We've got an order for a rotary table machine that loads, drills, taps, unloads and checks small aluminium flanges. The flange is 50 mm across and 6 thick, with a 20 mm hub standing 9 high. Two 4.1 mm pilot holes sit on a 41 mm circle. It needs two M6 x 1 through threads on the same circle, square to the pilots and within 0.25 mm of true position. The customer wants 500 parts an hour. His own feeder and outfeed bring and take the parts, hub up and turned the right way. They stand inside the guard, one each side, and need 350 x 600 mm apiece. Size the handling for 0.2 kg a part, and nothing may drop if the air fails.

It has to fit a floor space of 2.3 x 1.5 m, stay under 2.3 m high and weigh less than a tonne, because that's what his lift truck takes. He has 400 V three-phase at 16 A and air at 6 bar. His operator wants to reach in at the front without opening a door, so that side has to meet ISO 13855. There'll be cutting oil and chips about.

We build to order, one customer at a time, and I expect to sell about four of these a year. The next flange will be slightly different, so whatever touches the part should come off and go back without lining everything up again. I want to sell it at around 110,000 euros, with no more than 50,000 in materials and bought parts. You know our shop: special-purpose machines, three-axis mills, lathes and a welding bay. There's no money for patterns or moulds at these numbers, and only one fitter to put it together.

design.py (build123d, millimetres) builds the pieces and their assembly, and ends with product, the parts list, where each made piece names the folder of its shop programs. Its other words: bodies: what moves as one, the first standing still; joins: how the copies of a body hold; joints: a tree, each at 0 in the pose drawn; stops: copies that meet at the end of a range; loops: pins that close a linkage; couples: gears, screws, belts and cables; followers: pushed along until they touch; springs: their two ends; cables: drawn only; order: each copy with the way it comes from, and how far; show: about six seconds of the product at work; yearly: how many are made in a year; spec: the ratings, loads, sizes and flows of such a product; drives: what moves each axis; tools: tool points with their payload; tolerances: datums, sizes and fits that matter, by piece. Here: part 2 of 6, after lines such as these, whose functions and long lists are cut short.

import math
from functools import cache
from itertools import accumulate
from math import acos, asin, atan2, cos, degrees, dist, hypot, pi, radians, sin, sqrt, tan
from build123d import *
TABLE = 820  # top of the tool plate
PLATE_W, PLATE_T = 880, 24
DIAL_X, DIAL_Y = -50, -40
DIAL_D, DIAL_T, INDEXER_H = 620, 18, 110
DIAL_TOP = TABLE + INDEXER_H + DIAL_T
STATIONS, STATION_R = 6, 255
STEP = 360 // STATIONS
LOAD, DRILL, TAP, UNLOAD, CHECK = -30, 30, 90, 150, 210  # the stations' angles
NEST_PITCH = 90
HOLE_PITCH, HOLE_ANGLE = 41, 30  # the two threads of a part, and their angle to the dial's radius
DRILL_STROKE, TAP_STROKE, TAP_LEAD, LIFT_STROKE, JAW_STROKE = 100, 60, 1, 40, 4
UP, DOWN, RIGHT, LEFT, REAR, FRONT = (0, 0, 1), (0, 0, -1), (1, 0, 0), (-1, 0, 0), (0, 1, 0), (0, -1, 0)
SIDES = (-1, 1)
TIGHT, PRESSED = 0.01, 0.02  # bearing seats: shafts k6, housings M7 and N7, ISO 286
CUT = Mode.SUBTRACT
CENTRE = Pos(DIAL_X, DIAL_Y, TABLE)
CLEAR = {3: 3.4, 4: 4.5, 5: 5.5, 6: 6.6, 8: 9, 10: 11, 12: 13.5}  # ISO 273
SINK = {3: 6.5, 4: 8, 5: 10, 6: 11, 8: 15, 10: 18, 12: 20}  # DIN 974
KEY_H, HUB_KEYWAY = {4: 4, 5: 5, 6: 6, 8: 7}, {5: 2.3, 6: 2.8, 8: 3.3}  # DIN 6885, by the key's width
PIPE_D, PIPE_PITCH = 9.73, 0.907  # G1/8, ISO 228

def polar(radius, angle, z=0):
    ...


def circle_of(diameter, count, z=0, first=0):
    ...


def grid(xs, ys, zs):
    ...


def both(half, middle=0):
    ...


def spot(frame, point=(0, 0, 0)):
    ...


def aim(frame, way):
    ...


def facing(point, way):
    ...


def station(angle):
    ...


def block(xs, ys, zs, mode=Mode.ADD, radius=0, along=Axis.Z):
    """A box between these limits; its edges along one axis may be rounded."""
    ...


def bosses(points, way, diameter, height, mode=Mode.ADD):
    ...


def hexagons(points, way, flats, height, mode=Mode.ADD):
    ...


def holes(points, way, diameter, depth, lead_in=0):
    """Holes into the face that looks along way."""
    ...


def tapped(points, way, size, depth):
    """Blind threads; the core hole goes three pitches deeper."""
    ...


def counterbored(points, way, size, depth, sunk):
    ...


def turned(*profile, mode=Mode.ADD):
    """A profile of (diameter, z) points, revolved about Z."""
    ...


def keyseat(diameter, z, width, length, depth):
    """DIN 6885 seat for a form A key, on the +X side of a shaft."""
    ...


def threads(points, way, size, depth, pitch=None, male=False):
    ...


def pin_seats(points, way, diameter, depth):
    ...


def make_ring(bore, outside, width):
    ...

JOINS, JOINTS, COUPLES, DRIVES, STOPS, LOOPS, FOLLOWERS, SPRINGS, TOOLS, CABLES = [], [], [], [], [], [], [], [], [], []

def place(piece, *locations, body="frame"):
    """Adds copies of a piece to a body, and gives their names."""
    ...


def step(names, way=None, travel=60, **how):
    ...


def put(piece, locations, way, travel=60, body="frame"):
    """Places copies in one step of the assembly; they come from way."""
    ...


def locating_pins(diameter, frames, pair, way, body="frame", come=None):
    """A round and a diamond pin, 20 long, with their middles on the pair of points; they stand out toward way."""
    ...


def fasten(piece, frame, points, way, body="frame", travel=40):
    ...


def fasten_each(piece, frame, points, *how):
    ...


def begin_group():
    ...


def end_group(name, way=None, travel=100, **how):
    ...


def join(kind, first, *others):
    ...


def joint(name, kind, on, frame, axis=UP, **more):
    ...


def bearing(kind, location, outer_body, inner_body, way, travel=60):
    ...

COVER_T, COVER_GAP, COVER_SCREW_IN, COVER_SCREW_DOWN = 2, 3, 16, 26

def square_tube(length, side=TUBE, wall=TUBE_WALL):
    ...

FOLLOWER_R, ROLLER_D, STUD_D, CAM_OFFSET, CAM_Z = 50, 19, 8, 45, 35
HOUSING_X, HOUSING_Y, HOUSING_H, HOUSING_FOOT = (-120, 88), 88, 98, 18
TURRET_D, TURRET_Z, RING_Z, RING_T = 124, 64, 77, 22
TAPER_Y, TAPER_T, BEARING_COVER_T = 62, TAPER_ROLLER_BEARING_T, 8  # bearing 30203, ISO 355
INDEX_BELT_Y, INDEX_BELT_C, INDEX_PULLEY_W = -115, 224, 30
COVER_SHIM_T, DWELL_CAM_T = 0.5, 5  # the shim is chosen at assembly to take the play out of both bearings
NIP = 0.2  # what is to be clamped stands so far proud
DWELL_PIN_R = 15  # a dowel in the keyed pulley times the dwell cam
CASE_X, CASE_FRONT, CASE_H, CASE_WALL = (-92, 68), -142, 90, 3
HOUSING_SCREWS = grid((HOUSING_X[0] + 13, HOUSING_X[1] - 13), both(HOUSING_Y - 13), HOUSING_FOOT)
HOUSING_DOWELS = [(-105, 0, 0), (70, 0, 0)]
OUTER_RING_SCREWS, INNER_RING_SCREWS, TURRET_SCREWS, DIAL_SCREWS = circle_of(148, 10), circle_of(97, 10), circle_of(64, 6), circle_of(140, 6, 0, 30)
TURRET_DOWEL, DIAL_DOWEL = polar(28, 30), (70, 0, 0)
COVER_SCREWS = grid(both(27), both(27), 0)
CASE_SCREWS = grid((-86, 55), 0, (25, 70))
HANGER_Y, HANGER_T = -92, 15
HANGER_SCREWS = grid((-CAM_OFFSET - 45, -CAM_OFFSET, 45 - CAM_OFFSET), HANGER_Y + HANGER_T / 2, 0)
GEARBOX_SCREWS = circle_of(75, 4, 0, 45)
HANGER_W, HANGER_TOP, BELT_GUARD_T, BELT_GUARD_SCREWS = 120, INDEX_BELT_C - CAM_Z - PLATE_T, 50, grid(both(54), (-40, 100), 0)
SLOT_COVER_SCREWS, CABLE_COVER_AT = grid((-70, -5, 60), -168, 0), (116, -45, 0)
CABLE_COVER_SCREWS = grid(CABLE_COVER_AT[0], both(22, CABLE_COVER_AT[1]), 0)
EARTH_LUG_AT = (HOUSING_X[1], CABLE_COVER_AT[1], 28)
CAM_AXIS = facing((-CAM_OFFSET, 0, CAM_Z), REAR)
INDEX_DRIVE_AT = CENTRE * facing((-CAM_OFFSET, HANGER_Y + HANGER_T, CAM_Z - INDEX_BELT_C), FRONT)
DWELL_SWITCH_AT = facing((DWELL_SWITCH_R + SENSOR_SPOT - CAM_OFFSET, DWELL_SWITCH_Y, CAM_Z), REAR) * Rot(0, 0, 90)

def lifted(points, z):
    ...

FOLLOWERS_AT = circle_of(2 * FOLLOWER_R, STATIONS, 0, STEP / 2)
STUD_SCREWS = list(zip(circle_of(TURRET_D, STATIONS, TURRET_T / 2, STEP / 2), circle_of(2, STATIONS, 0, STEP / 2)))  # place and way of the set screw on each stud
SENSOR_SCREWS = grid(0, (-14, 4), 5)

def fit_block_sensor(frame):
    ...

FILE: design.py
def build_indexer():
    axis, drive = CENTRE * CAM_AXIS, INDEX_DRIVE_AT
    belt_z = HANGER_Y + HANGER_T - INDEX_BELT_Y
    begin_group()
    motor = step(place("Index gear motor", drive) + place("Index motor shaft", drive, body="index motor"))
    put("Motor hanger", drive, FRONT)
    fasten("Washer M6", drive, lifted(GEARBOX_SCREWS, HANGER_T), UP)
    fasten("Button screw M6x25, thread lock", drive, lifted(GEARBOX_SCREWS, HANGER_T + 3), UP)
    end_group("index drive", path=[[0, 0, -60], [0, -600, 0]])
    fasten("Countersunk screw M8x35", CENTRE, HANGER_SCREWS, UP)

    begin_group()
    housing = step(place("Indexer housing", CENTRE))[0]
    begin_group()
    shaft = step(place("Cam shaft", axis, body="index cam"))[0]
    put("Key 6x32", axis * Pos(6.5, 0, 0), RIGHT, body="index cam")
    cam = put("Index cam", axis, FRONT, 170, "index cam")
    put("Cam spacer", axis * Pos(0, 0, -TAPER_Y), FRONT, 110, "index cam")
    rings = {side: bearing("30203", CENTRE * facing((-CAM_OFFSET, side * (TAPER_Y + TAPER_T), CAM_Z), (0, -side, 0)), "frame", "index cam", (0, side, 0), 90) for side in SIDES}
    end_group("cam shaft", FRONT, 200)
    for side, piece in zip(SIDES, ("Front bearing cover", "Rear bearing cover")):
        frame = CENTRE * facing((-CAM_OFFSET, side * HOUSING_Y, CAM_Z), (0, side, 0))
        if side > 0:
            frame = frame * Pos(0, 0, COVER_SHIM_T)
            put("Cover shim", frame, REAR)
        begin_group()
        cover = step(place(piece, frame))[0]
        step(place("Cover O-ring", frame * Pos(0, 0, -6.7)), in_place="opened")  # stretched into its groove
        if side < 0:
            join("press", cover, put("Shaft seal", frame * facing((0, 0, BEARING_COVER_T), DOWN), FRONT))
        end_group(piece.lower(), (0, side, 0))
        fasten("Screw M5x16", frame, lifted(COVER_SCREWS, BEARING_COVER_T), UP)
        join("press", cover, rings[side][0])
        join("press", shaft, rings[side][1])
    begin_group()
    turret = step(place("Follower turret", CENTRE * Pos(0, 0, TURRET_Z), body="dial"))[0]
    rollers = put("Cam follower", [CENTRE * Pos(*p) for p in lifted(FOLLOWERS_AT, TURRET_Z)], DOWN, body="dial")
    for at, way in STUD_SCREWS:
        fasten("Set screw M5x8", CENTRE * Pos(0, 0, TURRET_Z), [at], way, "dial", 15)
    join("press", turret, *rollers, put("Diamond pin 5x16", CENTRE * Plane(TURRET_DOWEL, TURRET_DOWEL, UP).location * Pos(0, 0, RING_Z - 9), UP, body="dial"))
    end_group("turret", UP)
    step(place("Output bearing outer ring", CENTRE * Pos(0, 0, RING_Z)) + place("Output bearing inner ring", CENTRE * Pos(0, 0, RING_Z), body="dial"), UP)
    fasten("Screw M5x25", CENTRE, lifted(OUTER_RING_SCREWS, RING_Z + RING_T - 5.4), UP)
    put("Output flange", CENTRE, UP, body="dial")
    fasten("Screw M5x16, thread lock", CENTRE, lifted(INNER_RING_SCREWS, INDEXER_H - 5.5), UP, "dial")
    fasten("Screw M6x35, thread lock", CENTRE, lifted(TURRET_SCREWS, INDEXER_H - 9), UP, "dial")
    fasten("Oil sight glass", CENTRE, [(HOUSING_X[1], 0, 60)], RIGHT)
    put("Key 5x20", axis * Pos(5, 0, INDEX_BELT_Y), RIGHT, body="index cam")
    upper = put("Index pulley", axis * Pos(0, 0, INDEX_BELT_Y), FRONT, body="index cam")
    end = CENTRE * facing((-CAM_OFFSET, INDEX_BELT_Y - INDEX_PULLEY_W / 2 - NIP, CAM_Z), FRONT)
    join("press", upper, shaft, put("Dowel 4x12", end * Pos(DWELL_PIN_R, 0, -7 - NIP), FRONT, body="index cam"))
    put("Dwell cam", end, FRONT, body="index cam")
    fasten("Button screw M6x16, thread lock", end, [(0, 0, DWELL_CAM_T)], UP, "index cam")
    join("press", housing, *locating_pins(6, [CENTRE], HOUSING_DOWELS, DOWN))
    end_group("indexer", UP)
    fasten("Screw M8x30", CENTRE, HOUSING_SCREWS, UP)
    fasten("Earth lug", CENTRE, [EARTH_LUG_AT], RIGHT)
    fasten("Screw M5x10", CENTRE * Pos(1, 0, 0), [EARTH_LUG_AT], RIGHT)
    belt = step(place("Index belt", drive * Pos(0, 0, belt_z) * Rot(0, 0, 90)), in_place="wound")[0]  # endless: hung slack over the cam's pulley
    lower = put("Index motor pulley", drive * Pos(0, 0, belt_z), FRONT, body="index motor")
    put("Large washer", drive * Pos(0, 0, belt_z + INDEX_PULLEY_W / 2), FRONT, body="index motor")
    fasten("Button screw M6x12, thread lock", drive, [(0, 0, belt_z + INDEX_PULLEY_W / 2 + 3)], UP, "index motor")
    put("Belt guard", drive * Pos(0, 0, HANGER_T), FRONT, 60)
    fasten("Screw M5x60", drive, lifted(BELT_GUARD_SCREWS, HANGER_T + BELT_GUARD_T), UP, travel=70)
    begin_group()
    step(place("Belt case", CENTRE))
    fit_block_sensor(CENTRE * DWELL_SWITCH_AT)
    end_group("belt case", FRONT)
    fasten("Screw M5x60", CENTRE * Pos(0, CASE_FRONT + 6, 0), CASE_SCREWS, FRONT, travel=80)
    for piece, screws in (("Slot cover", SLOT_COVER_SCREWS), ("Cable cover", CABLE_COVER_SCREWS)):
        put(piece, CENTRE, FRONT)
        fasten("Screw M4x12", CENTRE, lifted(screws, 4), UP)

    joint("index cam", "hinge", "frame", axis, after={"check slide": LIFT_STROKE})
    joint("index motor", "hinge", "frame", drive, DOWN)
    joint("dial", "hinge", "frame", CENTRE * Pos(0, 0, RING_Z + RING_T / 2))
    COUPLES.append({"follows": "index motor", "drive": "index cam", "between": [lower, upper], "belt": belt})
    FOLLOWERS.extend({"joint": "dial", "between": [roller, cam], "pushed": True} for roller in rollers)
    DRIVES.append({"joint": "index cam", "by": motor, "rated": 21, "peak": 40, "speed": 324, "brake": True})


# ---------------------------------------------------------------- dial and fixtures; in a fixture X points outward
FIXTURE_L, FIXTURE_W, FIXTURE_T = 184, 80, 12
NEST_D, NEST_H, PART_D, PART_SEAT = 62, 26, 50, 10
PART_H, HUB_D, NEST_PLAY, NEST_LEAD_IN, NEST_PIN_L = 15, 20, 0.4, 4, 40  # the pocket guides the part, the two pins locate it
FIXTURE_SCREWS, FIXTURE_DOWELS, NESTS = grid(0, both(84), 0), grid(both(30), 0, 0), grid(0, both(NEST_PITCH / 2), 0)
PART_HOLES, NEST_PINS = circle_of(HOLE_PITCH, 2, 0, HOLE_ANGLE), circle_of(HOLE_PITCH, 2, 0, HOLE_ANGLE + 90)
DIAL_CAP_SCREWS = circle_of(70, 4, 0, 45)
FIXTURES = [Rot(0, 0, LOAD + k * STEP) * Pos(STATION_R, 0, 0) for k in range(STATIONS)]


def in_both_nests(points):
    return [(x, y + middle, z) for _, middle, _ in NESTS for x, y, z in points]


def make_dial():
    with BuildPart() as dial:
        bosses([(0, 0, 0)], DOWN, DIAL_D, DIAL_T)
        holes([(0, 0, 0)], UP, 50, DIAL_T)
        holes(DIAL_SCREWS, UP, CLEAR[8], DIAL_T)
        holes([DIAL_DOWEL], UP, 10, DIAL_T)
        tapped(DIAL_CAP_SCREWS, UP, 5, 11)
        holes([spot(fixture, p) for fixture in FIXTURES for p in FIXTURE_SCREWS], UP, 8, DIAL_T)
        holes([spot(fixture, p) for fixture in FIXTURES for p in FIXTURE_DOWELS], UP, 6, DIAL_T)
        holes([spot(fixture, p) for fixture in FIXTURES for p in in_both_nests(PART_HOLES)], UP, 12, DIAL_T)  # chips fall through
    return dial.part


def make_dial_cap():
    with BuildPart() as cap:
        bosses([(0, 0, 0)], UP, 90, 3)
        holes(DIAL_CAP_SCREWS, DOWN, CLEAR[5], 3)
    return cap.part


def make_fixture_plate():
    with BuildPart() as plate:
        block(both(FIXTURE_W / 2), both(FIXTURE_L / 2), (0, FIXTURE_T))
        holes(FIXTURE_SCREWS, DOWN, CLEAR[8], FIXTURE_T)
        pin_seats(FIXTURE_DOWELS, DOWN, 6, FIXTURE_T)
        holes(NESTS, DOWN, 5, FIXTURE_T)
        holes(in_both_nests(NEST_PINS), DOWN, 4, FIXTURE_T)
        holes(in_both_nests(PART_HOLES), DOWN, 9, FIXTURE_T)  # chips fall through
    return plate.part


def make_nest():
    floor, pocket = NEST_H - PART_SEAT, PART_D + NEST_PLAY
    with BuildPart() as nest:
        turned((CLEAR[5], 0), (NEST_D, 0), (NEST_D, NEST_H - 2), (NEST_D - 4, NEST_H), (PART_D + NEST_LEAD_IN, NEST_H), (pocket, NEST_H - NEST_LEAD_IN), (pocket, floor), (20, floor), (20, 7), (CLEAR[5], 7))
        block(both(NEST_D), both(7), (floor, NEST_H), CUT)  # chips are blown out here
        holes(PART_HOLES, DOWN, 8, floor)
        holes(NEST_PINS, DOWN, 4, floor)
    return nest.part


def make_nest_pin(diamond):
    """Its bullet nose finds the part's pilot hole; the diamond pin is relieved along X, toward the round one."""
    floor, nose = FIXTURE_T + NEST_H - PART_SEAT, NEST_PIN_L - 5
    with BuildPart() as pin:
        turned((0, 0), (3, 0), (4 + PRESSED, 0.5), (4 + PRESSED, FIXTURE_T - 0.5), (3.98, FIXTURE_T), (3.98, nose), (1.2, NEST_PIN_L), (0, NEST_PIN_L))
        if diamond:
            for side in SIDES:
                block((side * 1.4, side * 3), both(3), (floor, NEST_PIN_L), CUT)
    return pin.part


def build_dial():
    top = Pos(DIAL_X, DIAL_Y, DIAL_TOP)
    join("press", "Output flange-1", put("Diamond pin 10x18", top * Pos(*DIAL_DOWEL) * Pos(0, 0, -DIAL_T - 9), UP, body="dial"))
    put("Dial", top, UP, body="dial")
    fasten("Locking washer", top, DIAL_SCREWS, UP, "dial")
    fasten("Screw M8x30", top, lifted(DIAL_SCREWS, 2.5), UP, "dial")
    put("Dial cap", top, UP, body="dial")
    fasten("Screw M5x12", top, lifted(DIAL_CAP_SCREWS, 3), UP, "dial")
    everywhere = lambda points, z: [top * fixture * Pos(x, y, z) for fixture in FIXTURES for x, y, _ in points]
    pins = locating_pins(6, [top * fixture for fixture in FIXTURES], FIXTURE_DOWELS, DOWN, "dial", come=UP)
    plates = put("Fixture plate", everywhere([(0, 0, 0)], 0), UP, body="dial")
    for k, plate in enumerate(plates):
        join("press", plate, *pins[k::STATIONS])
    put("Screw M8x25", everywhere(FIXTURE_SCREWS, FIXTURE_T), UP, body="dial")
    for piece, at in zip(("Nest pin", "Nest diamond pin"), NEST_PINS):
        for k, pin in enumerate(put(piece, [frame * Rot(0, 0, HOLE_ANGLE + 90) for frame in everywhere(in_both_nests([at]), 0)], UP, body="dial")):
            join("press", plates[k // 2], pin)
    put("Nest", everywhere(NESTS, FIXTURE_T), UP, body="dial")
    put("Screw M5x16", everywhere(NESTS, FIXTURE_T + 7), UP, body="dial")


# ---------------------------------------------------------------- columns; X points from the slope to the back
COLUMN_W, COLUMN_TOE, COLUMN_BACK, COLUMN_KNEE, COLUMN_WALL, COLUMN_FOOT_T, PAD_T = 150, -185, 45, -82, 8, 20, 20
BARREL, BORE, BARREL_Z, BARREL_TOP = 104, 85, 1304, 1608
MOUNT_T, WINDOW_TOP = 24, 130
DRILL_AT, TAP_AT = station(DRILL) * Rot(0, 0, 90), station(TAP)
DRILL_REACH, TAP_REACH = -187, 173  # from the spindle to the middle of its column
COLUMNS = [DRILL_AT * Pos(0, DRILL_REACH, TABLE), TAP_AT * Pos(0, TAP_REACH, TABLE)]
COLUMN_TOE_SCREWS, COLUMN_HEEL_SCREWS = grid(-170, both(40), COLUMN_FOOT_T), grid(15, both(25), -PLATE_T)
COLUMN_HOLE, COLUMN_CABLE_WAY = 13, (-40, 0, 0)  # wide holes: the column is shifted until its spindles stand over the nests, and then dowelled
COLUMN_HEEL, FACING_STOCK = 85, 5  # foot and pad are faced square to each other after welding and stress relief
COLUMN_DOWELS = grid((COLUMN_TOE + 10, COLUMN_HEEL - 10), 0, COLUMN_FOOT_T)
# Each column carries a stripper on a welded ledge. The hubs pass 1 mm under it, so the tools cannot lift a part off its pins
STRIPPER_Z, STRIPPER_T, STRIPPER_BAR_X = DIAL_TOP + FIXTURE_T + NEST_H - PART_SEAT + PART_H + 1, 6, 77
LEDGE_W, LEDGE_L, LEDGE_T, LEDGE_SCREWS = 25, 70, 20, grid(0, both(25), 0)
KNEE_Z, COLUMN_H, SLOPE_FOOT = BARREL_Z - TABLE, BARREL_TOP - TABLE, COLUMN_TOE + 4
SLOPE = degrees(atan2(COLUMN_KNEE - SLOPE_FOOT, KNEE_Z - COLUMN_FOOT_T))
PAD_SCREWS, BARREL_SCREWS = grid(0, both(40), (BARREL_Z + 50, BARREL_TOP - 50)), grid(0, both(40), (1346, 1546))
UNIT_DOWELS = [(0, 40, BARREL_Z + 90), (0, -40, BARREL_TOP - 90)]  # through the mounting plate, into the pad and into the barrel


def make_column_foot():
    with BuildPart() as foot:
        block((COLUMN_TOE, COLUMN_HEEL), both(COLUMN_W / 2), (0, COLUMN_FOOT_T))
        holes(COLUMN_DOWELS, UP, 6, COLUMN_FOOT_T)
        holes(COLUMN_TOE_SCREWS, UP, COLUMN_HOLE, COLUMN_FOOT_T)
        holes(lifted(COLUMN_HEEL_SCREWS, 0), DOWN, 10, COLUMN_FOOT_T)
        holes([COLUMN_CABLE_WAY], DOWN, 50, COLUMN_FOOT_T)
    return foot.part


def make_column_side():
    pad, top = PAD_T - BARREL / 2, COLUMN_H - COLUMN_WALL
    with BuildPart() as side:
        with BuildSketch():
            Polygon((SLOPE_FOOT, COLUMN_FOOT_T), (COLUMN_BACK, COLUMN_FOOT_T), (COLUMN_BACK, top), (pad, top), (pad, KNEE_Z), (COLUMN_KNEE, KNEE_Z), align=None)
        extrude(amount=COLUMN_WALL)
    return side.part


def make_column_wall(length):
    with BuildPart() as wall:
        block(both(COLUMN_W / 2 - COLUMN_WALL), (0, length), (0, COLUMN_WALL))
    return wall.part


def make_column_cap():
    with BuildPart() as cap:
        block((PAD_T - BARREL / 2, COLUMN_BACK), both(COLUMN_W / 2), (0, COLUMN_WALL))
        block((-15, 25), both(45), (0, COLUMN_WALL), CUT, 15)  # cable way
    return cap.part


def make_column_pad():
    with BuildPart() as pad:
        block((0, PAD_T), both(COLUMN_W / 2), (0, BARREL_TOP - BARREL_Z))
        holes(from_barrel(PAD_SCREWS), LEFT, 10, PAD_T)
        holes(from_barrel(UNIT_DOWELS), LEFT, 6, PAD_T)
    return pad.part


def from_barrel(points, x=0, y=0):
    return [(px + x, py + y, z - BARREL_Z) for px, py, z in points]


def on_mounting_plate(points, reach=0):
    return [(y, z, 0) for _, y, z in from_barrel(points, y=reach)]


def make_mounting_plate(reach):
    hand = reach / abs(reach)
    with BuildPart() as plate:
        block((-hand * BARREL / 2, reach + hand * COLUMN_W / 2), (0, BARREL_TOP - BARREL_Z - 10), (0, MOUNT_T), radius=3)
        holes(on_mounting_plate(PAD_SCREWS, reach), DOWN, CLEAR[10], MOUNT_T)
        holes(on_mounting_plate(BARREL_SCREWS), DOWN, CLEAR[8], MOUNT_T)
        holes(on_mounting_plate(UNIT_DOWELS) + on_mounting_plate(UNIT_DOWELS, reach), DOWN, 6, MOUNT_T)
    return plate.part


def make_stripper_ledge():
    with BuildPart() as ledge:
        block(both(LEDGE_W / 2), both(LEDGE_L / 2), (-LEDGE_T, 0))
        holes(LEDGE_SCREWS, UP, 6, LEDGE_T)
    return ledge.part


def ledge_at(name):
    """Where a ledge lies, seen from its station's fixture."""
    turn, reach = (-DRILL, -DRILL_REACH) if name == "drill" else (0, TAP_REACH)
    return Rot(0, 0, turn) * Pos(reach - (COLUMN_W + LEDGE_W) / 2, 0, 0)


def make_stripper(name):
    """A finger lies over each hub, between the two tools."""
    with BuildPart() as stripper:
        with BuildSketch():
            with Locations((STRIPPER_BAR_X, 0)):
                Rectangle(24, NEST_PITCH + 28)
            with Locations(*in_both_nests([(-HUB_D / 2, -14, 0)])):
                Rectangle(STRIPPER_BAR_X + HUB_D / 2, 18, align=(Align.MIN, Align.MIN))
            fillet(vertices(), 4)
            with Locations(ledge_at(name)):
                RectangleRounded(LEDGE_W - 3, LEDGE_L, 4)
        extrude(amount=STRIPPER_T)
        holes([spot(ledge_at(name), p) for p in LEDGE_SCREWS], DOWN, 7, STRIPPER_T)
    return stripper.part


def build_column(name, frame):
    angle = DRILL if name == "drill" else TAP
    stripper = station(angle) * Rot(0, 0, angle) * Pos(0, 0, STRIPPER_Z)
    begin_group()  # MAG welded
    foot = step(place("Column foot", frame))[0]
    sides = put("Column side", [frame * facing((0, y, 0), FRONT) for y in (COLUMN_WALL - COLUMN_W / 2, COLUMN_W / 2)], UP)
    back = put("Column back", frame * facing((COLUMN_BACK - COLUMN_WALL, 0, COLUMN_FOOT_T), RIGHT), aim(frame, RIGHT))
    slope = put("Column slope", frame * Pos(SLOPE_FOOT, 0, COLUMN_FOOT_T) * Rot(0, SLOPE, 0) * facing((0, 0, WINDOW_TOP - COLUMN_FOOT_T + 3), RIGHT), aim(frame, LEFT))
    pad = put("Column pad", frame * Pos(-BARREL / 2, 0, KNEE_Z), aim(frame, LEFT))
    cap = put("Column cap", frame * Pos(0, 0, COLUMN_H - COLUMN_WALL), UP)
    for side in sides:
        join("weld", side, foot, back, slope, pad, cap)
    join("weld", sides[name == "drill"], put("Stripper ledge", stripper * ledge_at(name), aim(stripper * ledge_at(name), LEFT)))
    step(place("Column edge trim", frame * Pos(5, 0, COLUMN_H - COLUMN_WALL)), in_place="wound")  # a strip, pushed on round the edge
    end_group(f"{name} column", UP, 200)
    fasten("Washer M10", frame, COLUMN_TOE_SCREWS, UP)
    fasten("Screw M10x40", frame * Pos(0, 0, 4), COLUMN_TOE_SCREWS, UP, travel=50)
    fasten("Washer M10", frame, COLUMN_HEEL_SCREWS, DOWN)
    fasten_each("Screw M10x40", frame * Pos(0, 0, -4), COLUMN_HEEL_SCREWS, DOWN, "frame", 90)
    put(f"{name.capitalize()} stripper", stripper, UP)
    fasten("Screw M6x16", stripper * ledge_at(name), lifted(LEDGE_SCREWS, STRIPPER_T), UP)


# ---------------------------------------------------------------- four-spindle head; heights from its underside
HEAD_Z, HEAD_D, HEAD_H, LID_D, LID_Z = 1115, 160, 85, 152, 58
LID_RIM = LID_D - 0.04
MODULE, TEETH, GEAR_W, GEAR_Z, BACKLASH = 1, 29, 14, 42, 0.04
GEAR_KEY, GEAR_KEYWAY, KEYWAY_R = 4, 8, 0.5  # for a DIN 6885 key, with corners rounded for hardening
HEAD_BEARING_Z, NOSE_L, TOOL_TIP = 6, 48, -90
TAP_FLATS, TAP_SQUARE_L, TAP_SCREW_Z = 3.55, 6, -27  # two set screws drive each tap by its square, ISO 529
RODS = [(24, 64, 0), (-24, 64, 0)]  # behind the quill; the first keeps the head from turning
SPINDLES = in_both_nests(PART_HOLES)
LID_SCREWS, LID_DOWEL = [polar(64, angle) for angle in (30, 150, 210, 330)], (-64, 0, 0)
FLANGE_SCREWS, QUILL_SCREWS = circle_of(92, 4), circle_of(60, 6)
HEAD_SCREW_GRIP = 20  # all of the head's screws go in from below


def equally_far(a, b):
    """The point that is as far from the origin as from a and b."""
    (ax, ay, _), (bx, by, _) = a, b
    twice_area, aa, bb = 2 * (ax * by - ay * bx), ax**2 + ay**2, bx**2 + by**2
    return ((aa * by - bb * ay) / twice_area, (bb * ax - aa * bx) / twice_area, 0)


IDLERS = [equally_far(*SPINDLES[:2]), equally_far(*SPINDLES[2:])]


def make_head_body():
    floor = GEAR_Z - 2
    with BuildPart() as body:
        turned((0, 0), (HEAD_D - 4, 0), (HEAD_D, 2), (HEAD_D, HEAD_H - 1), (HEAD_D - 2, HEAD_H), (LID_D + 1, HEAD_H), (LID_D, HEAD_H - 0.5), (LID_D, LID_Z), (0, LID_Z))
        holes(lifted([(0, 0, 0)] + SPINDLES + IDLERS, LID_Z), UP, 34, LID_Z - floor)
        holes(lifted(SPINDLES + IDLERS, floor), UP, 24 - TIGHT, floor - HEAD_BEARING_Z, 0.5)
        holes(lifted(SPINDLES, floor), UP, 18, floor)
        holes(lifted(IDLERS, floor), UP, 18, floor - HEAD_BEARING_Z + 1.5)
        holes([(0, 0, floor)], UP, 18, 3)
        counterbored(LID_SCREWS, DOWN, 6, LID_Z, LID_Z - HEAD_SCREW_GRIP)
        holes(lifted([LID_DOWEL], LID_Z), UP, 5, 10)
    return body.part


def make_head_lid():
    thick, rim = HEAD_H - LID_Z, LID_RIM
    with BuildPart() as lid:
        turned((28, 0), (rim - 1, 0), (rim, 0.5), (rim, thick), (49, thick), (48, thick - 0.5), (48, thick - 4), (28, thick - 4))
        holes(SPINDLES + IDLERS, DOWN, 24, 6.1, 0.5)
        holes(SPINDLES + IDLERS, DOWN, 18, 7.5)
        holes([LID_DOWEL], DOWN, 5, 11)
        tapped(LID_SCREWS, DOWN, 6, 17)
        counterbored(FLANGE_SCREWS, DOWN, 6, thick, thick - HEAD_SCREW_GRIP)
        tapped([spot(Rot(0, 0, -angle), p) for angle, rods in ((DRILL, RODS), (TAP, RODS[:1])) for p in lifted(rods, thick)], UP, 8, 12)
    return lid.part


def make_head_gear():
    pitch_r, pressure = MODULE * TEETH / 2, radians(20)
    base, tip, root = pitch_r * cos(pressure), pitch_r + MODULE, pitch_r - 1.25 * MODULE
    involute = lambda angle: tan(angle) - angle
    half = lambda r: degrees((pi * MODULE / 2 - BACKLASH) / (2 * pitch_r) + involute(pressure) - involute(acos(min(base / r, 1))))
    radii = [base + (tip - base) * (k / 4) ** 1.5 for k in range(5)]
    with BuildPart() as gear:
        with BuildSketch():
            with BuildLine():
                for tooth in range(TEETH):
                    middle = tooth * 360 / TEETH
                    for side in SIDES:
                        Line(polar(root, middle + side * half(base)), polar(base, middle + side * half(base)))
                        Spline(*[polar(r, middle + side * half(r)) for r in radii])
                    CenterArc((0, 0), tip, middle - half(tip), 2 * half(tip))
                    CenterArc((0, 0), root, middle + half(base), 360 / TEETH - 2 * half(base))
            make_face()
            Circle(6, mode=CUT)
        extrude(amount=GEAR_W)
        block((0, GEAR_KEYWAY), both(GEAR_KEY / 2), (0, GEAR_W), CUT, KEYWAY_R)
    return gear.part


def make_head_shaft(nose):
    top, collar, seat = LID_Z + 6, HEAD_BEARING_Z + 6, 12 + TIGHT
    if nose:  # ER8 seat with M10 x 0.75, ISO 15488
        end = [(d, z - NOSE_L) for d, z in ((0, 26), (5.5, 26), (5.5, 9), (8, 0), (9, 0), (10, 0.5), (10, 8), (8.8, 8), (8.8, 10), (11.9, 10))] + [(11.9, HEAD_BEARING_Z - 0.5), (seat, HEAD_BEARING_Z)]
    else:
        end = [(0, HEAD_BEARING_Z), (11, HEAD_BEARING_Z), (seat, HEAD_BEARING_Z + 0.5)]
    with BuildPart() as shaft:
        turned(*end, (seat, collar), (15, collar), (15, GEAR_Z), (seat, GEAR_Z), (seat, top - 0.5), (11, top), (0, top))
        keyseat(12, GEAR_Z + GEAR_W / 2, 4, 12, 2.5)
        if nose:
            holes([(0, 6, -12)], REAR, 4.2, 12)  # a tommy bar holds the spindle while its nut is tightened
            holes([(6, 0, TAP_SCREW_Z)], RIGHT, 4, 12)
    return shaft.part


def make_collet(shank):
    with BuildPart() as collet:
        turned((shank - 0.15, -4), (6.5, -4), (8, -2.5), (8, 0), (5.8, 8), (shank - 0.15, 8))
        for z, first in ((0, 0), (4, 30)):
            with Locations((0, 0, z)), PolarLocations(0, 3, first):
                Box(10, 0.3, 12, mode=CUT)
    return collet.part


def make_collet_nut():
    with BuildPart() as nut:
        turned((6.5, -5), (11, -5), (14, -3), (14, 7), (10, 7), (10, -1), (8.4, -1), (8.4, -2.1), (6.5, -4))
        for side in SIDES:
            block((side * 6, side * 9), both(9), (-5, 1), CUT)
    return nut.part


def make_tool(diameter, flutes, shank, length, squared=False):
    with BuildPart() as tool:
        turned((0, 0), (diameter, 1.5), (diameter, 20), (shank - 0.1, 21), (shank, 30), (shank, length), (0, length))
        bosses(circle_of(diameter, flutes), UP, 2.8, 28, CUT)  # straight flutes
        if squared:
            with Locations((0, 0, length)), PolarLocations(TAP_FLATS / 2, 4):
                Box(shank, shank, TAP_SQUARE_L, align=(Align.MIN, Align.CENTER, Align.MAX), mode=CUT)
    return tool.part


def meshing(turn, at, other):
    """How far a gear at other is turned, to mesh with one that is turned so far at at."""
    line = degrees(atan2(other[1] - at[1], other[0] - at[0]))
    return 2 * line + 180 + 180 / TEETH - turn


def build_head(name, frame, quill, spindle):
    """The lid goes on the quill first; the body follows from below with its gear train, packed in grease."""
    put("Head lid", frame * Pos(0, 0, LID_Z), DOWN, body=quill)
    fasten("Screw M6x35, thread lock", frame, lifted(FLANGE_SCREWS, HEAD_H - HEAD_SCREW_GRIP), DOWN, quill, 45)
    put("Key 4x12", frame * Pos(3.5, 0, GEAR_Z + GEAR_W / 2), aim(frame, RIGHT), 90, spindle)
    centre = put("Head gear", frame * Pos(0, 0, GEAR_Z), DOWN, body=spindle)
    step(place("Circlip", frame * Pos(0, 0, GEAR_Z - 1.05), body=spindle), in_place="opened")
    begin_group()
    housing = step(place("Head body", frame, body=quill))[0]
    join("press", housing, put("Dowel 5x20", frame * Pos(*LID_DOWEL) * Pos(0, 0, LID_Z - 10), UP, body=quill))
    shafts = {}

    def gear_shaft(body, piece, at, turn, driver, driving_gear):
        here = shafts[body] = frame * Pos(*at) * Rot(0, 0, turn)
        begin_group()
        shaft = step(place(piece, here, body=body))[0]
        put("Key 4x12", here * Pos(3.5, 0, GEAR_Z + GEAR_W / 2), aim(here, RIGHT), 20, body)
        gear = put("Head gear", here * Pos(0, 0, GEAR_Z), UP, 30, body)
        put("Spacer ring", here * Pos(0, 0, GEAR_Z + GEAR_W), UP, 20, body)
        lower, upper = bearing("6901", here * Pos(0, 0, HEAD_BEARING_Z), quill, body, DOWN, 70), bearing("6901", here * Pos(0, 0, LID_Z), quill, body, UP, 20)
        end_group(body, UP, 140)
        join("press", shaft, gear, lower[1], upper[1])
        join("press", housing, lower[0])
        joint(body, "hinge", quill, here * Pos(0, 0, GEAR_Z))
        COUPLES.append({"follows": body, "drive": driver, "ratio": -1, "between": [gear, driving_gear]})
        return gear

    for k, idler in enumerate(IDLERS):
        turn, idler_body = meshing(0, (0, 0), idler), f"{name} idler {k + 1}"
        gear = gear_shaft(idler_body, "Idler shaft", idler, turn, spindle, centre)
        for n in (2 * k, 2 * k + 1):
            gear_shaft(f"{name} tool {n + 1}", "Head spindle", SPINDLES[n], meshing(turn, idler, SPINDLES[n]), idler_body, gear)
    end_group(f"{name} head", DOWN)
    fasten("Screw M6x35, thread lock", frame, lifted(LID_SCREWS, LID_Z - HEAD_SCREW_GRIP), DOWN, quill, 80)
    for n in range(len(SPINDLES)):
        body = f"{name} tool {n + 1}"
        collet, _ = [put(piece, shafts[body] * Pos(0, 0, -NOSE_L), DOWN, 20, body) for piece in ("Collet" if name == "drill" else "Tap collet", "Collet nut")]
        join("clamp", collet, put("Twist drill" if name == "drill" else "Machine tap", shafts[body] * Pos(0, 0, TOOL_TIP), DOWN, 40, body))
        if name == "tap":
            for side in SIDES:
                fasten("Set screw M4x4", shafts[body], [(side * (TAP_FLATS / 2 + 4), 0, TAP_SCREW_Z)], (side, 0, 0), body, 8)


# ---------------------------------------------------------------- quill units
QUILL_D, TAIL_D, QUILL_FLANGE_D, QUILL_FLANGE_T, RUNNING = 75, 65, 108, 22, 0.06
QUILL_Z = HEAD_Z + HEAD_H + 12
BUSH_L, COLLAR_D, COLLAR_T, PISTON_L, MID_BEARING = 30, 98, 6, 30, 200
# From its ready switch the drill quill runs 40 rapid and 14 at feed; the rest of its stroke lifts the drills for changing
DRILL_DEPTH, DRILL_RAPID, DEPTH_SETTING, TAP_DEPTH = 54, 40, 4, 54
DRILL_BACK = DRILL_STROKE - DRILL_DEPTH
SLEEVE_Z = BARREL_Z + BUSH_L + DEPTH_SETTING + DRILL_STROKE + PISTON_L
NOSE_PLATE_T, DECK_T, STOP_RING_T, GROOVE_W, GROOVE_DEPTH = 16, 20, 2, 4.15, 2.5  # grooves for 3 mm O-rings, ISO 3601
GUIDE_STRIP_T = 1.55  # ISO 10766
TIE_SCREWS = grid(both(40), both(40), 0)
UNDER_BELT, BESIDE_BELT = TIE_SCREWS[:2], TIE_SCREWS[2:]
SIDE_STRIP_SCREWS = grid(BARREL / 2, -40, range(1359, 1546, 62))
BUSH_SEAT, BUSH_SEAT_L, SEAL_LEAD_IN = BORE + 2, BUSH_L + 1, 1 / tan(radians(30))  # the piston's seal passes the lower port in the wider seat, and 30 degree cones lead each seal in
# A spring holds the lead nut down on four shoulder screws with 1.4 kN. Taps that meet no hole lift the nut off its switch, and the motor stops
NUT_LIFT, NUT_FLANGE_T, NUT_GUIDE_D, NUT_GUIDE_L, NUT_L = 6, 10, 56, 26, 42
NUT_SPRING_D, NUT_SPRING_WIRE, NUT_SPRING_COILS, NUT_SPRING_L, NUT_SPRING_FREE = 54, 8, 7, 100, 123
NUT_Z, LEAD_NUT_SCREWS = SLEEVE_Z - NUT_LIFT - NUT_FLANGE_T, circle_of(70, 4, 0, 45)
NUT_SPRING_Z = NUT_Z + NUT_FLANGE_T + NUT_GUIDE_L
NUT_SWITCH_AT, CARRIER_SCREW_AT = grid(0, BARREL / 2, (NUT_Z + 2, BARREL_TOP - 48))
QUILL_NIPPLE_AT, NUT_NIPPLE_AT = grid(BARREL / 2, 0, (BARREL_Z + 55, NUT_SPRING_Z - 5))
AIR_PORTS = grid(0, -BARREL / 2, (BARREL_Z + BUSH_L - 5, SLEEVE_Z + 5))
FEED_CHECK_AT, FEED_CHECK_D, FEED_CHECK_L, FEED_CHECK_STROKE = (0, RODS[0][1], 0), 22, 140, 25  # behind the barrel, in line with the two rods
PLUNGER_Z = BARREL_Z + FEED_CHECK_L + FEED_CHECK_STROKE + 1
STRIKER_Z, STRIKER_T, STOP_ROD_L = PLUNGER_Z + DRILL_RAPID, 10, 190
DRILL_ROD_TOP, TAP_ROD_TOP = BARREL_Z + DRILL_DEPTH - DEPTH_SETTING, BARREL_Z + TAP_STROKE + 6
DRILL_SENSORS = [facing((BARREL / 2, -42, STRIKER_Z - 8 - down), RIGHT) for down in (0, DRILL_DEPTH)]
LANTERN, LANTERN_H = 140, 94
COUPLING_D, COUPLING_HUB_L, COUPLING_GAP, COUPLING_JAW_L, COUPLING_JAWS = 55, 30, 18, 16, 4  # jaw coupling, size 24
SLEEVE_SHOULDER, SLEEVE_COLLAR_T, SLEEVE_STUB_D = 88, 3, 30
LANTERN_SCREWS, DRILL_MOTOR_SCREWS = grid(both(61), both(61), 0), circle_of(115, 4, 0, 45)  # IEC 90 B14
BELT_BOX_END, BELT_BOX_H, TAP_MOTOR_X, TAP_BELT_Z, TAP_PULLEY_W = -330, 60, -259.3, 29, 22  # the centres of a 700 belt
BELT_BOX_SCREWS, TAP_MOTOR_SCREWS = grid(-322, both(40), 0) + grid(-100, both(46), 0), circle_of(100, 4, 0, 45)  # IEC 80 B14
BELT_BOX_DOWELS, BELT_COVER_SCREWS = [(-322, 0, 0), (-70, 46, 0)], grid(both(49, TAP_MOTOR_X), 0, 0)
TOWER, TOWER_WALL, TOWER_H, TOWER_LID_T, CAM_ROD_Z, TRIP_Z = 100, 3, 212, 8, 1745, 1878
TOWER_Z = BARREL_TOP + DECK_T + BELT_BOX_H
TOWER_RODS, TOWER_ROD_L, JUNCTION_SCREWS = [(18, -35, 0), (-18, 35, 0)], 240, grid(-90, both(43), 0)
STROKE_SWITCH_PAST, OVERTRAVEL_SWITCH_PAST = 5, 9  # beyond the disc's middle at each end of the stroke: a switch answers before the disc's edge reaches its axis
TRIP_D, TAP_SENSORS = 40, grid(-21, 0, (TRIP_Z + STROKE_SWITCH_PAST, TRIP_Z - TAP_DEPTH - STROKE_SWITCH_PAST))  # 1 mm off the disc
OVERTRAVEL_SENSORS = grid(0, 21, (TRIP_Z + OVERTRAVEL_SWITCH_PAST, TRIP_Z - TAP_DEPTH - OVERTRAVEL_SWITCH_PAST))  # they trip 3 mm past each end of the stroke
SQUARE, SQUARE_HOLE_AF = 13, 13.06  # the sliding end of both spindles and its hole
DRILL_SQUARE_AT, TAP_SQUARE_AT, GUIDE_ROD_D = (0, 35), (16, 54), 11.95

def groove(diameter, z, inside=False, depth=GROOVE_DEPTH):
    floor = diameter + (2 if inside else -2) * depth
    turned((diameter, z - GROOVE_W / 2), (floor, z - GROOVE_W / 2), (floor, z + GROOVE_W / 2), (diameter, z + GROOVE_W / 2), mode=CUT)


BARREL_L = BARREL_TOP - NIP - BARREL_Z  # the deck clamps the collar on the barrel's end


def make_barrel(air):
    wall = (BARREL - BORE) / 2 + 1.5
    with BuildPart() as barrel:
        with BuildSketch():
            RectangleRounded(BARREL, BARREL, 3)
        extrude(amount=BARREL_L)
        turned((0, 0), (BUSH_SEAT + 2, 0), (BUSH_SEAT, SEAL_LEAD_IN), (BUSH_SEAT, BUSH_SEAT_L), (BORE, BUSH_SEAT_L + SEAL_LEAD_IN),
               (BORE, BARREL_L - SEAL_LEAD_IN), (BORE + 2, BARREL_L), (0, BARREL_L), mode=CUT)
        tapped(TIE_SCREWS, DOWN, 8, 20)
        tapped(lifted(TIE_SCREWS, BARREL_L), UP, 8, 22)
        tapped(from_barrel(BARREL_SCREWS, -BARREL / 2), LEFT, 8, 19)
        holes(from_barrel(UNIT_DOWELS, -BARREL / 2), LEFT, 6, 22)
        if air:
            holes(from_barrel(AIR_PORTS), FRONT, PIPE_D, wall)
            tapped(from_barrel([spot(at, p) for at in DRILL_SENSORS for p in lifted(SENSOR_SCREWS, 0)]), RIGHT, 3, 6)
        else:
            tapped(from_barrel(SIDE_STRIP_SCREWS), RIGHT, 6, 12)
            holes(from_barrel([QUILL_NIPPLE_AT, NUT_NIPPLE_AT]), RIGHT, 6, wall)
            holes(from_barrel([CARRIER_SCREW_AT]), REAR, 6, wall)
            holes(from_barrel([NUT_SWITCH_AT]), REAR, 12, wall)
    return barrel.part


def make_side_strip():
    with BuildPart() as strip:
        block((0, 6), both(10), (0, 266))
        holes(from_barrel(SIDE_STRIP_SCREWS, -BARREL / 2, 40), LEFT, CLEAR[6], 6)
    return strip.part


def make_quill_bush():
    seat = BUSH_SEAT - 0.04
    with BuildPart() as bush:
        turned((QUILL_D + 1, -COLLAR_T), (COLLAR_D - 1, -COLLAR_T), (COLLAR_D - 0.05, 0.5 - COLLAR_T), (COLLAR_D - 0.05, 0), (seat, 0), (seat, BUSH_L - 13), (82, BUSH_L - 10), (82, BUSH_L),
               (QUILL_D + 1, BUSH_L), (QUILL_D, BUSH_L - 1), (QUILL_D, 1 - COLLAR_T))
        groove(QUILL_D, 0, inside=True)
        groove(BUSH_SEAT, 10)
    return bush.part


def sleeve_collar():
    """The outside of what hangs in a barrel's top, from its seat over its collar."""
    under, top = BARREL_TOP - NIP - SLEEVE_Z, BARREL_TOP + COLLAR_T - SLEEVE_Z
    return [(BORE - 0.04, under), (COLLAR_D - 0.05, under), (COLLAR_D - 0.05, top - 0.5), (COLLAR_D - 1, top)], top


def make_tail_sleeve():
    collar, top = sleeve_collar()
    with BuildPart() as sleeve:
        turned((TAIL_D + 1, 0), (82, 0), (82, 10), (BORE - 0.04, 13), *collar, (TAIL_D + 2, top), (TAIL_D + 2, 50), (TAIL_D, 50), (TAIL_D, 1))
        groove(TAIL_D, 18, inside=True)
        groove(BORE, 26)
    return sleeve.part


def make_nut_carrier():
    (collar, top), spring_seat = sleeve_collar(), NUT_SPRING_Z + NUT_SPRING_L - SLEEVE_Z
    with BuildPart() as carrier:
        turned((NUT_GUIDE_D + 1, 0), (BORE - 2, 0), (BORE - 0.04, 2), *collar, (36, top), (36, spring_seat), (NUT_GUIDE_D, spring_seat), (NUT_GUIDE_D, 1))
        tapped(LEAD_NUT_SCREWS, DOWN, 5, 11)
        holes([(BORE / 2, 0, NUT_NIPPLE_AT[2] - SLEEVE_Z)], RIGHT, 4, 16)  # grease way
        holes([(0, BORE / 2, CARRIER_SCREW_AT[2] - SLEEVE_Z)], REAR, 6.4, 16)  # a screw's end keeps it from turning
    return carrier.part


def make_quill(stroke, tail):
    """Its piston carries a seal in the drilling unit, and a guide ring in the tapping unit."""
    stem, piston, rod, seat, nose_seat = QUILL_D - RUNNING, BORE - 0.3, TAIL_D - RUNNING, 42 - PRESSED, 42 + TIGHT
    under = BARREL_Z + BUSH_L + stroke - QUILL_Z
    over = under + PISTON_L
    top = over + tail
    upper = [(rod, over), (rod, top - 2), (rod - 1.5, top), (44, top), (44, MID_BEARING + 13), (seat, MID_BEARING + 12)] if tail else [(43, top), (seat, top - 0.5)]
    with BuildPart() as quill:
        turned((43, 0), (stem - 1.5, 0), (stem, 2), (stem, under), (piston - 1.5, under), (piston, under + 2), (piston, over - 2), (piston - 1.5, over), *upper,
               (seat, MID_BEARING), (36, MID_BEARING), (36, MID_BEARING - 2), (25, MID_BEARING - 2), (25, 26), (36, 26), (36, 24), (nose_seat, 24), (nose_seat, 0.5))
        groove(BORE, under + PISTON_L / 2, depth=GROOVE_DEPTH if tail else GUIDE_STRIP_T)
        tapped(QUILL_SCREWS, DOWN, 5, 12)
    return quill.part


def make_guide_ring():
    bore, outside = BORE - 2 * GUIDE_STRIP_T, BORE - RUNNING
    with BuildPart() as ring:
        turned((bore, 0), (outside, 0), (outside, 4), (bore, 4))
        block((-BORE, 0), both(2), (0, 4), CUT)  # air passes through its gap
    return ring.part


def make_quill_flange():
    floor, top = QUILL_Z - HEAD_Z - HEAD_H, QUILL_FLANGE_T
    with BuildPart() as flange:
        turned((36, -3), (47, -3), (47.97, -2.5), (47.97, 0), (QUILL_FLANGE_D, 0), (QUILL_FLANGE_D, top - 1), (QUILL_FLANGE_D - 2, top), (QUILL_D + 1, top), (QUILL_D - 0.03, top - 0.5), (QUILL_D - 0.03, floor), (36, floor))
        holes(FLANGE_SCREWS, DOWN, 6, top)
        counterbored(QUILL_SCREWS, DOWN, 5, floor, 6)
    return flange.part


DRILL_SQUARE_FROM, TAP_SQUARE_FROM, DRILL_SPINDLE_L, TAP_SPINDLE_L = 278, 425, 410, CAM_ROD_Z - QUILL_Z  # from the quill's nose
SPINDLE_THREAD_Z, LOCK_THREAD_L, LEAD_THREAD_L = MID_BEARING + 10, 14, 134


def make_unit_spindle(thread, square_from, top):
    """The nose bearings are pressed on; the upper one slides, so that the lock nut sets the play. Between them the shaft is relieved."""
    gear, thread_end, seat, sliding, relief = HEAD_Z + GEAR_Z - QUILL_Z, SPINDLE_THREAD_Z + thread, 20 + TIGHT, 20 - TIGHT, 19.5
    with BuildPart() as spindle:
        turned((0, gear - 3), (11, gear - 3), (12, gear - 2.5), (12, gear - 1.1), (11.5, gear - 1.1), (11.5, gear), (12, gear), (12, gear + GEAR_W), (26, gear + GEAR_W), (26, 0),
               (seat, 0), (seat, 25), (relief, 27), (relief, MID_BEARING - 3), (sliding, MID_BEARING - 1), (sliding, SPINDLE_THREAD_Z - 1),
               (20, SPINDLE_THREAD_Z), (20, thread_end - 0.75), (18.5, thread_end), (17, thread_end), (17, top - 2), (12.6, top), (0, top))
        keyseat(12, gear + GEAR_W / 2, 4, 12, 2.5)
        with Locations((0, 0, square_from)):
            with PolarLocations(SQUARE / 2, 4):
                Box(5, 20, top, align=(Align.MIN, Align.CENTER, Align.MIN), mode=CUT)
        tapped([(0, 0, top)], UP, 8, 13)  # threaded centre; on the tapping unit it takes the cam rod
    return spindle.part


def make_lock_nut():
    with BuildPart() as nut:
        turned((20, 0), (26, 0), (32, 2), (32, 6), (20, 6))
        with PolarLocations(16, 4):
            Box(4, 4, 20, mode=CUT)
    return nut.part


def make_lead_nut():
    guide, seat, boss = NUT_GUIDE_D - RUNNING, NUT_FLANGE_T + NUT_GUIDE_L, NUT_SPRING_D - 2 * NUT_SPRING_WIRE - 2
    with BuildPart() as nut:
        turned((20, 0), (BORE - 1, 0), (BORE - 1, NUT_FLANGE_T), (guide, NUT_FLANGE_T), (guide, seat - 0.5), (guide - 1, seat), (boss, seat), (boss, NUT_L - 1), (boss - 2, NUT_L), (20, NUT_L))
        holes(LEAD_NUT_SCREWS, DOWN, 6.3, NUT_FLANGE_T)
        holes([(-23, 0, 0)], DOWN, 4, seat)  # air passes here
        holes([(NUT_GUIDE_D / 2, 0, NUT_NIPPLE_AT[2] - NUT_Z)], RIGHT, 3, 20)  # grease way to the thread
    return nut.part


def make_shoulder_screw():
    """ISO 7379; its shoulder seats on z = 0."""
    head = NUT_LIFT + NUT_FLANGE_T
    with BuildPart() as screw:
        turned((0, -9.5), (4, -9.5), (5, -9), (5, 0), (6, 0), (6, head), (10, head), (10, head + 4), (9, head + 4.5), (0, head + 4.5))
        hexagons([(0, 0, head + 4.5)], UP, 3, -2.5, CUT)
    return screw.part


def make_nose_plate():
    with BuildPart() as plate:
        block(both(BARREL / 2), (-BARREL / 2, 84), (-NOSE_PLATE_T, 0), radius=3)
        holes([(0, 0, 0)], UP, COLLAR_D, COLLAR_T, 0.5)
        holes([(0, 0, 0)], UP, QUILL_D + 2, NOSE_PLATE_T)
        holes(TIE_SCREWS, UP, CLEAR[8], NOSE_PLATE_T)
        holes(lifted(TIE_SCREWS, -NOSE_PLATE_T), DOWN, 14, 8.5)
        with BuildSketch(), Locations(RODS[0]):  # the guide rod bears on the flanks of a radial slot only
            SlotOverall(14, 12, rotation=degrees(atan2(RODS[0][1], RODS[0][0])))
        extrude(amount=-NOSE_PLATE_T, mode=CUT)
        holes(RODS[1:], UP, 13, NOSE_PLATE_T)
        holes([FEED_CHECK_AT], UP, 10, NOSE_PLATE_T)
    return plate.part


ROD_STUD = threads([(0, 0, -11)], DOWN, 8, 8.5, male=True)


def make_rod(length, diameter=12, thread=6):
    """It is driven home by a screw in its upper end, and its stud is set with thread lock."""
    with BuildPart() as rod:
        turned((0, -11), (6.4, -11), (8, -10.2), (8, -2.5), (6.2, -2.5), (6.2, 0), (diameter, 0), (diameter, length), (0, length))
        tapped([(0, 0, length)], UP, thread, 12)
    return rod.part


def make_threaded_rod(size, length):
    with BuildPart() as rod:
        bosses([(0, 0, 0)], DOWN, size, length)
    return rod.part


def make_striker():
    """It bridges both rods and meets the feed check; its tab passes 1 mm off the stroke switches."""
    with BuildPart() as striker:
        with BuildSketch():
            Polygon((-34, 55), (34, 55), (34, 61), (48, 61), (48, 80), (-34, 80), align=None)
            fillet(vertices(), 2)
        extrude(amount=STRIKER_T)
        holes(RODS, DOWN, CLEAR[8], STRIKER_T)
    return striker.part


FEED_CHECK = "hydraulic feed check cylinder, 25 stroke, spring return, to 5 kN, 13 to 500 mm/min"


def make_feed_check_body():
    with BuildPart() as body:
        turned((0, -14), (10, -14), (10, 0), (FEED_CHECK_D, 0), (FEED_CHECK_D, FEED_CHECK_L - 8), (20, FEED_CHECK_L), (10.06, FEED_CHECK_L), (10.06, FEED_CHECK_L - 54), (0, FEED_CHECK_L - 54))
    return body.part


def make_feed_check_rod():
    with BuildPart() as rod:
        bosses([(0, 0, 0)], DOWN, 10, FEED_CHECK_STROKE + 30)
    return rod.part


def make_air_elbow(size):
    with BuildPart() as elbow:
        turned((0, -0.7 * size), (size, -0.7 * size), (size, 0), (size + 4, 0), (size + 4, size + 8), (5, size + 8), (5, size + 14), (0, size + 14))
        bosses([(0, 0, size / 2 + 4)], RIGHT, size + 3, size + 8)
    return elbow.part


def deck_seats():
    """What the decks of both units share: the tail sleeve's register, the bearing seat and the tie holes."""
    holes([(0, 0, 0)], DOWN, COLLAR_D, COLLAR_T + STOP_RING_T, 0.5)
    holes([(0, 0, DECK_T)], UP, 47 - PRESSED, DECK_T, 0.5)
    holes(TIE_SCREWS, DOWN, CLEAR[8], DECK_T)


def make_drill_deck():
    with BuildPart() as deck:
        block(both(LANTERN / 2), both(LANTERN / 2), (0, DECK_T), radius=6)
        deck_seats()
        holes(lifted(TIE_SCREWS, DECK_T), UP, SINK[8], 9)
        holes(LANTERN_SCREWS, DOWN, CLEAR[8], DECK_T)
        holes(circle_of(120, 2, DECK_T), UP, 5, 10)
    return deck.part


def make_lantern():
    with BuildPart() as lantern:
        block(both(LANTERN / 2), both(LANTERN / 2), (0, LANTERN_H), radius=6)
        holes([(0, 0, LANTERN_H)], UP, 95, 5, 0.5)
        holes([(0, 0, LANTERN_H)], UP, 80, LANTERN_H)
        counterbored(DRILL_MOTOR_SCREWS, DOWN, 8, LANTERN_H, 8.5)
        tapped(LANTERN_SCREWS, DOWN, 8, 17)
        holes(circle_of(120, 2), DOWN, 5, 11)
        holes([(-LANTERN / 2, -12, 64)], LEFT, 12, 36)  # looks at the coupling
    return lantern.part


def make_drill_sleeve():
    shoulder, stub = SLEEVE_SHOULDER, SLEEVE_STUB_D - TIGHT
    hub, top = shoulder + SLEEVE_COLLAR_T, shoulder + SLEEVE_COLLAR_T + COUPLING_HUB_L
    with BuildPart() as sleeve:
        turned((0, 0), (24, 0), (24.8, 0.5), (24.8, shoulder - 14), (25 + TIGHT, shoulder - 13), (25 + TIGHT, shoulder), (31.5, shoulder), (31.5, hub),
               (stub, hub), (stub, top - 0.5), (stub - 1, top), (19, top), (19, 35), (0, 35))
        block(both(SQUARE_HOLE_AF / 2), both(SQUARE_HOLE_AF / 2), DRILL_SQUARE_AT, CUT)
        keyseat(SLEEVE_STUB_D, (hub + top) / 2, 8, 20, 4)
    return sleeve.part


def coupling_sectors(count, first, bore, z, height):
    """The jaws of a hub, or the arms of the spider between them."""
    half = 45 / COUPLING_JAWS
    with BuildSketch(Plane.XY.offset(z)) as sectors:
        with PolarLocations(0, count, first):
            Polygon(*[polar(r, side * half)[:2] for r, side in ((5, -1), (COUPLING_D, -1), (COUPLING_D, 1), (5, 1))], align=None)
        Circle(COUPLING_D / 2, mode=Mode.INTERSECT)
        Circle(bore / 2, mode=CUT)
    extrude(sectors.sketch, amount=height)


def make_coupling_hub(bore):
    with BuildPart() as hub:
        turned((bore, 0), (COUPLING_D, 0), (COUPLING_D, COUPLING_HUB_L), (bore, COUPLING_HUB_L))
        coupling_sectors(COUPLING_JAWS, 90 / COUPLING_JAWS, 33, COUPLING_HUB_L, COUPLING_JAW_L)
        block((0, bore / 2 + HUB_KEYWAY[8]), both(4), (0, COUPLING_HUB_L), CUT)
        holes([(COUPLING_D / 2, 0, COUPLING_HUB_L / 2)], RIGHT, 5, COUPLING_D / 2)
    return hub.part


def hub_thread(bore):
    return threads([(COUPLING_D / 2, 0, COUPLING_HUB_L / 2)], RIGHT, 5, (COUPLING_D - bore) / 2 - HUB_KEYWAY[8])


def make_coupling_spider():
    width = 2 * COUPLING_JAW_L - COUPLING_GAP
    with BuildPart() as spider:
        turned((27, -width / 2), (32, -width / 2), (32, width / 2), (27, width / 2))
        coupling_sectors(2 * COUPLING_JAWS, 0, 30, -width / 2, width)
        bosses(circle_of(46, 2 * COUPLING_JAWS, -COUPLING_GAP / 2), UP, 4, COUPLING_GAP)
    return spider.part


def belt_box_outline(height):
    with BuildSketch() as outline:
        with Locations((BELT_BOX_END, 0)):
            Rectangle(BARREL / 2 - BELT_BOX_END, BARREL, align=(Align.MIN, Align.CENTER))
        fillet(outline.vertices().group_by(Axis.X)[0], 16)
        fillet(outline.vertices().group_by(Axis.X)[-1], 3)
    extrude(outline.sketch, amount=height)


def make_tap_deck():
    with BuildPart() as deck:
        belt_box_outline(DECK_T)
        deck_seats()
        holes(lifted(UNDER_BELT, DECK_T), UP, SINK[8], 9)
        holes(BELT_BOX_SCREWS, DOWN, CLEAR[6], DECK_T)
        holes(lifted(BELT_BOX_DOWELS, DECK_T), UP, 5, 10)
        block(both(43, TAP_MOTOR_X), both(43), (0, DECK_T), CUT, 10)  # the belt and the motor's screws are reached here
        tapped(BELT_COVER_SCREWS, DOWN, 4, 9)
    return deck.part


def make_belt_cover():
    with BuildPart() as cover:
        block(both(55, TAP_MOTOR_X), both(48), (-COVER_T, 0), radius=5)
        holes(BELT_COVER_SCREWS, UP, CLEAR[4], COVER_T)
    return cover.part


def make_belt_housing():
    room = 42
    with BuildPart() as housing:
        belt_box_outline(BELT_BOX_H)
        block((TAP_MOTOR_X, 0), both(40), (0, room), CUT)
        block(both(47, TAP_MOTOR_X), both(47), (0, room), CUT, 10)
        holes([(0, 0, 0)], DOWN, 88, room)
        holes([(0, 0, room)], DOWN, 47, 12.1, 0.5)
        holes([(0, 0, 0)], DOWN, 41, BELT_BOX_H)
        holes([(TAP_MOTOR_X, 0, BELT_BOX_H)], UP, 84, BELT_BOX_H, 0.5)  # the motor shifts 2 each way, to tension the belt
        holes([(x + TAP_MOTOR_X, y, room) for x, y, _ in TAP_MOTOR_SCREWS], DOWN, 10, BELT_BOX_H)
        holes(BESIDE_BELT, DOWN, CLEAR[8], BELT_BOX_H)
        tapped(BELT_BOX_SCREWS, DOWN, 6, 17)
        holes(BELT_BOX_DOWELS, DOWN, 5, 11)
        holes(lifted(TOWER_RODS, BELT_BOX_H), UP, 6, BELT_BOX_H - room)
        tapped(lifted(JUNCTION_SCREWS, BELT_BOX_H), UP, 4, 10)
    return housing.part


def make_tap_sleeve():
    seat = TAP_BELT_Z - TAP_PULLEY_W / 2
    with BuildPart() as sleeve:
        turned((19, -12), (24, -12), (25 + TIGHT, -11.5), (25 + TIGHT, 0), (31, 0), (31, seat), (25 + TIGHT, seat), (25 + TIGHT, 53.5), (24, 54), (0, 54), (0, 16), (19, 16))
        block(both(SQUARE_HOLE_AF / 2), both(SQUARE_HOLE_AF / 2), TAP_SQUARE_AT, CUT)
        keyseat(25, TAP_BELT_Z, 8, 20, 4)
    return sleeve.part


def make_switch_tower(upper):
    """The tower is two tubes of one length; the upper one carries the switches."""
    middle = TOWER_Z + 3 * TOWER_H / 4
    with BuildPart() as tower:
        square_tube(TOWER_H / 2, TOWER, TOWER_WALL)
        if upper:
            holes([(-TOWER / 2, 0, z - middle) for _, _, z in TAP_SENSORS], LEFT, 12, TOWER_WALL)
            holes([(0, TOWER / 2, z - middle) for _, _, z in OVERTRAVEL_SENSORS], REAR, 12, TOWER_WALL)
    return tower.part


def make_tower_lid():
    with BuildPart() as lid:
        block(both(TOWER / 2), both(TOWER / 2), (0, TOWER_LID_T), radius=4)
        block(both(TOWER / 2 - 3.3), both(TOWER / 2 - 3.3), (-2, 0), radius=4)
        holes(lifted(TOWER_RODS + grid(both(21), 0, 0), TOWER_LID_T), UP, CLEAR[6], TOWER_LID_T + 2)
        holes([(0, 0, TOWER_LID_T)], UP, 24, TOWER_LID_T + 2)
    return lid.part


def make_rod_cap():
    with BuildPart() as cap:
        turned((24, 0), (56, 0), (56, 46), (59, 46), (59, 64), (56, 66), (0, 66), (0, 50), (24, 50))
        tapped(grid(both(21), 0, 0), DOWN, 6, 12)
    return cap.part


def make_trip_disc():
    return make_ring(CLEAR[6], TRIP_D, 6)


def make_barrel_sensor():
    with BuildPart() as sensor:
        turned((0, 0), (12, 0), (12, 34), (9, 35), (9, 44), (0, 44))
    return sensor.part


def make_junction_box():
    with BuildPart() as box:
        block(both(38), both(35), (0, 72), radius=4)
        block(both(8), both(49), (0, 4), radius=4)
        hexagons([(-12, -15, 72)], UP, 17, 14)
        holes(grid(0, [y for _, y, _ in JUNCTION_SCREWS], 4), UP, CLEAR[4], 4)
    return box.part


DRILL_MOTOR = "induction brake motor IEC 90 B14, 1.5 kW, 2850 rpm, 230/400 V, brake 16 N m"
TAP_MOTOR = "induction brake motor IEC 80 B14, 0.75 kW, 1400 rpm, 230/400 V, brake 10 N m"
DRILL_MOTOR_SIZES = dict(diameter=196, flange=140, spigot=95, screws=DRILL_MOTOR_SCREWS, thread=8, shaft=24, hand=1, gland=((159, 5, 22), DOWN), eyes=(98, 122))
TAP_MOTOR_SIZES = dict(diameter=178, flange=120, spigot=80, screws=TAP_MOTOR_SCREWS, thread=6, shaft=19, hand=-1, gland=((-133, 52, 62), REAR))
FINS_FROM, FINS_TO = 26, 176
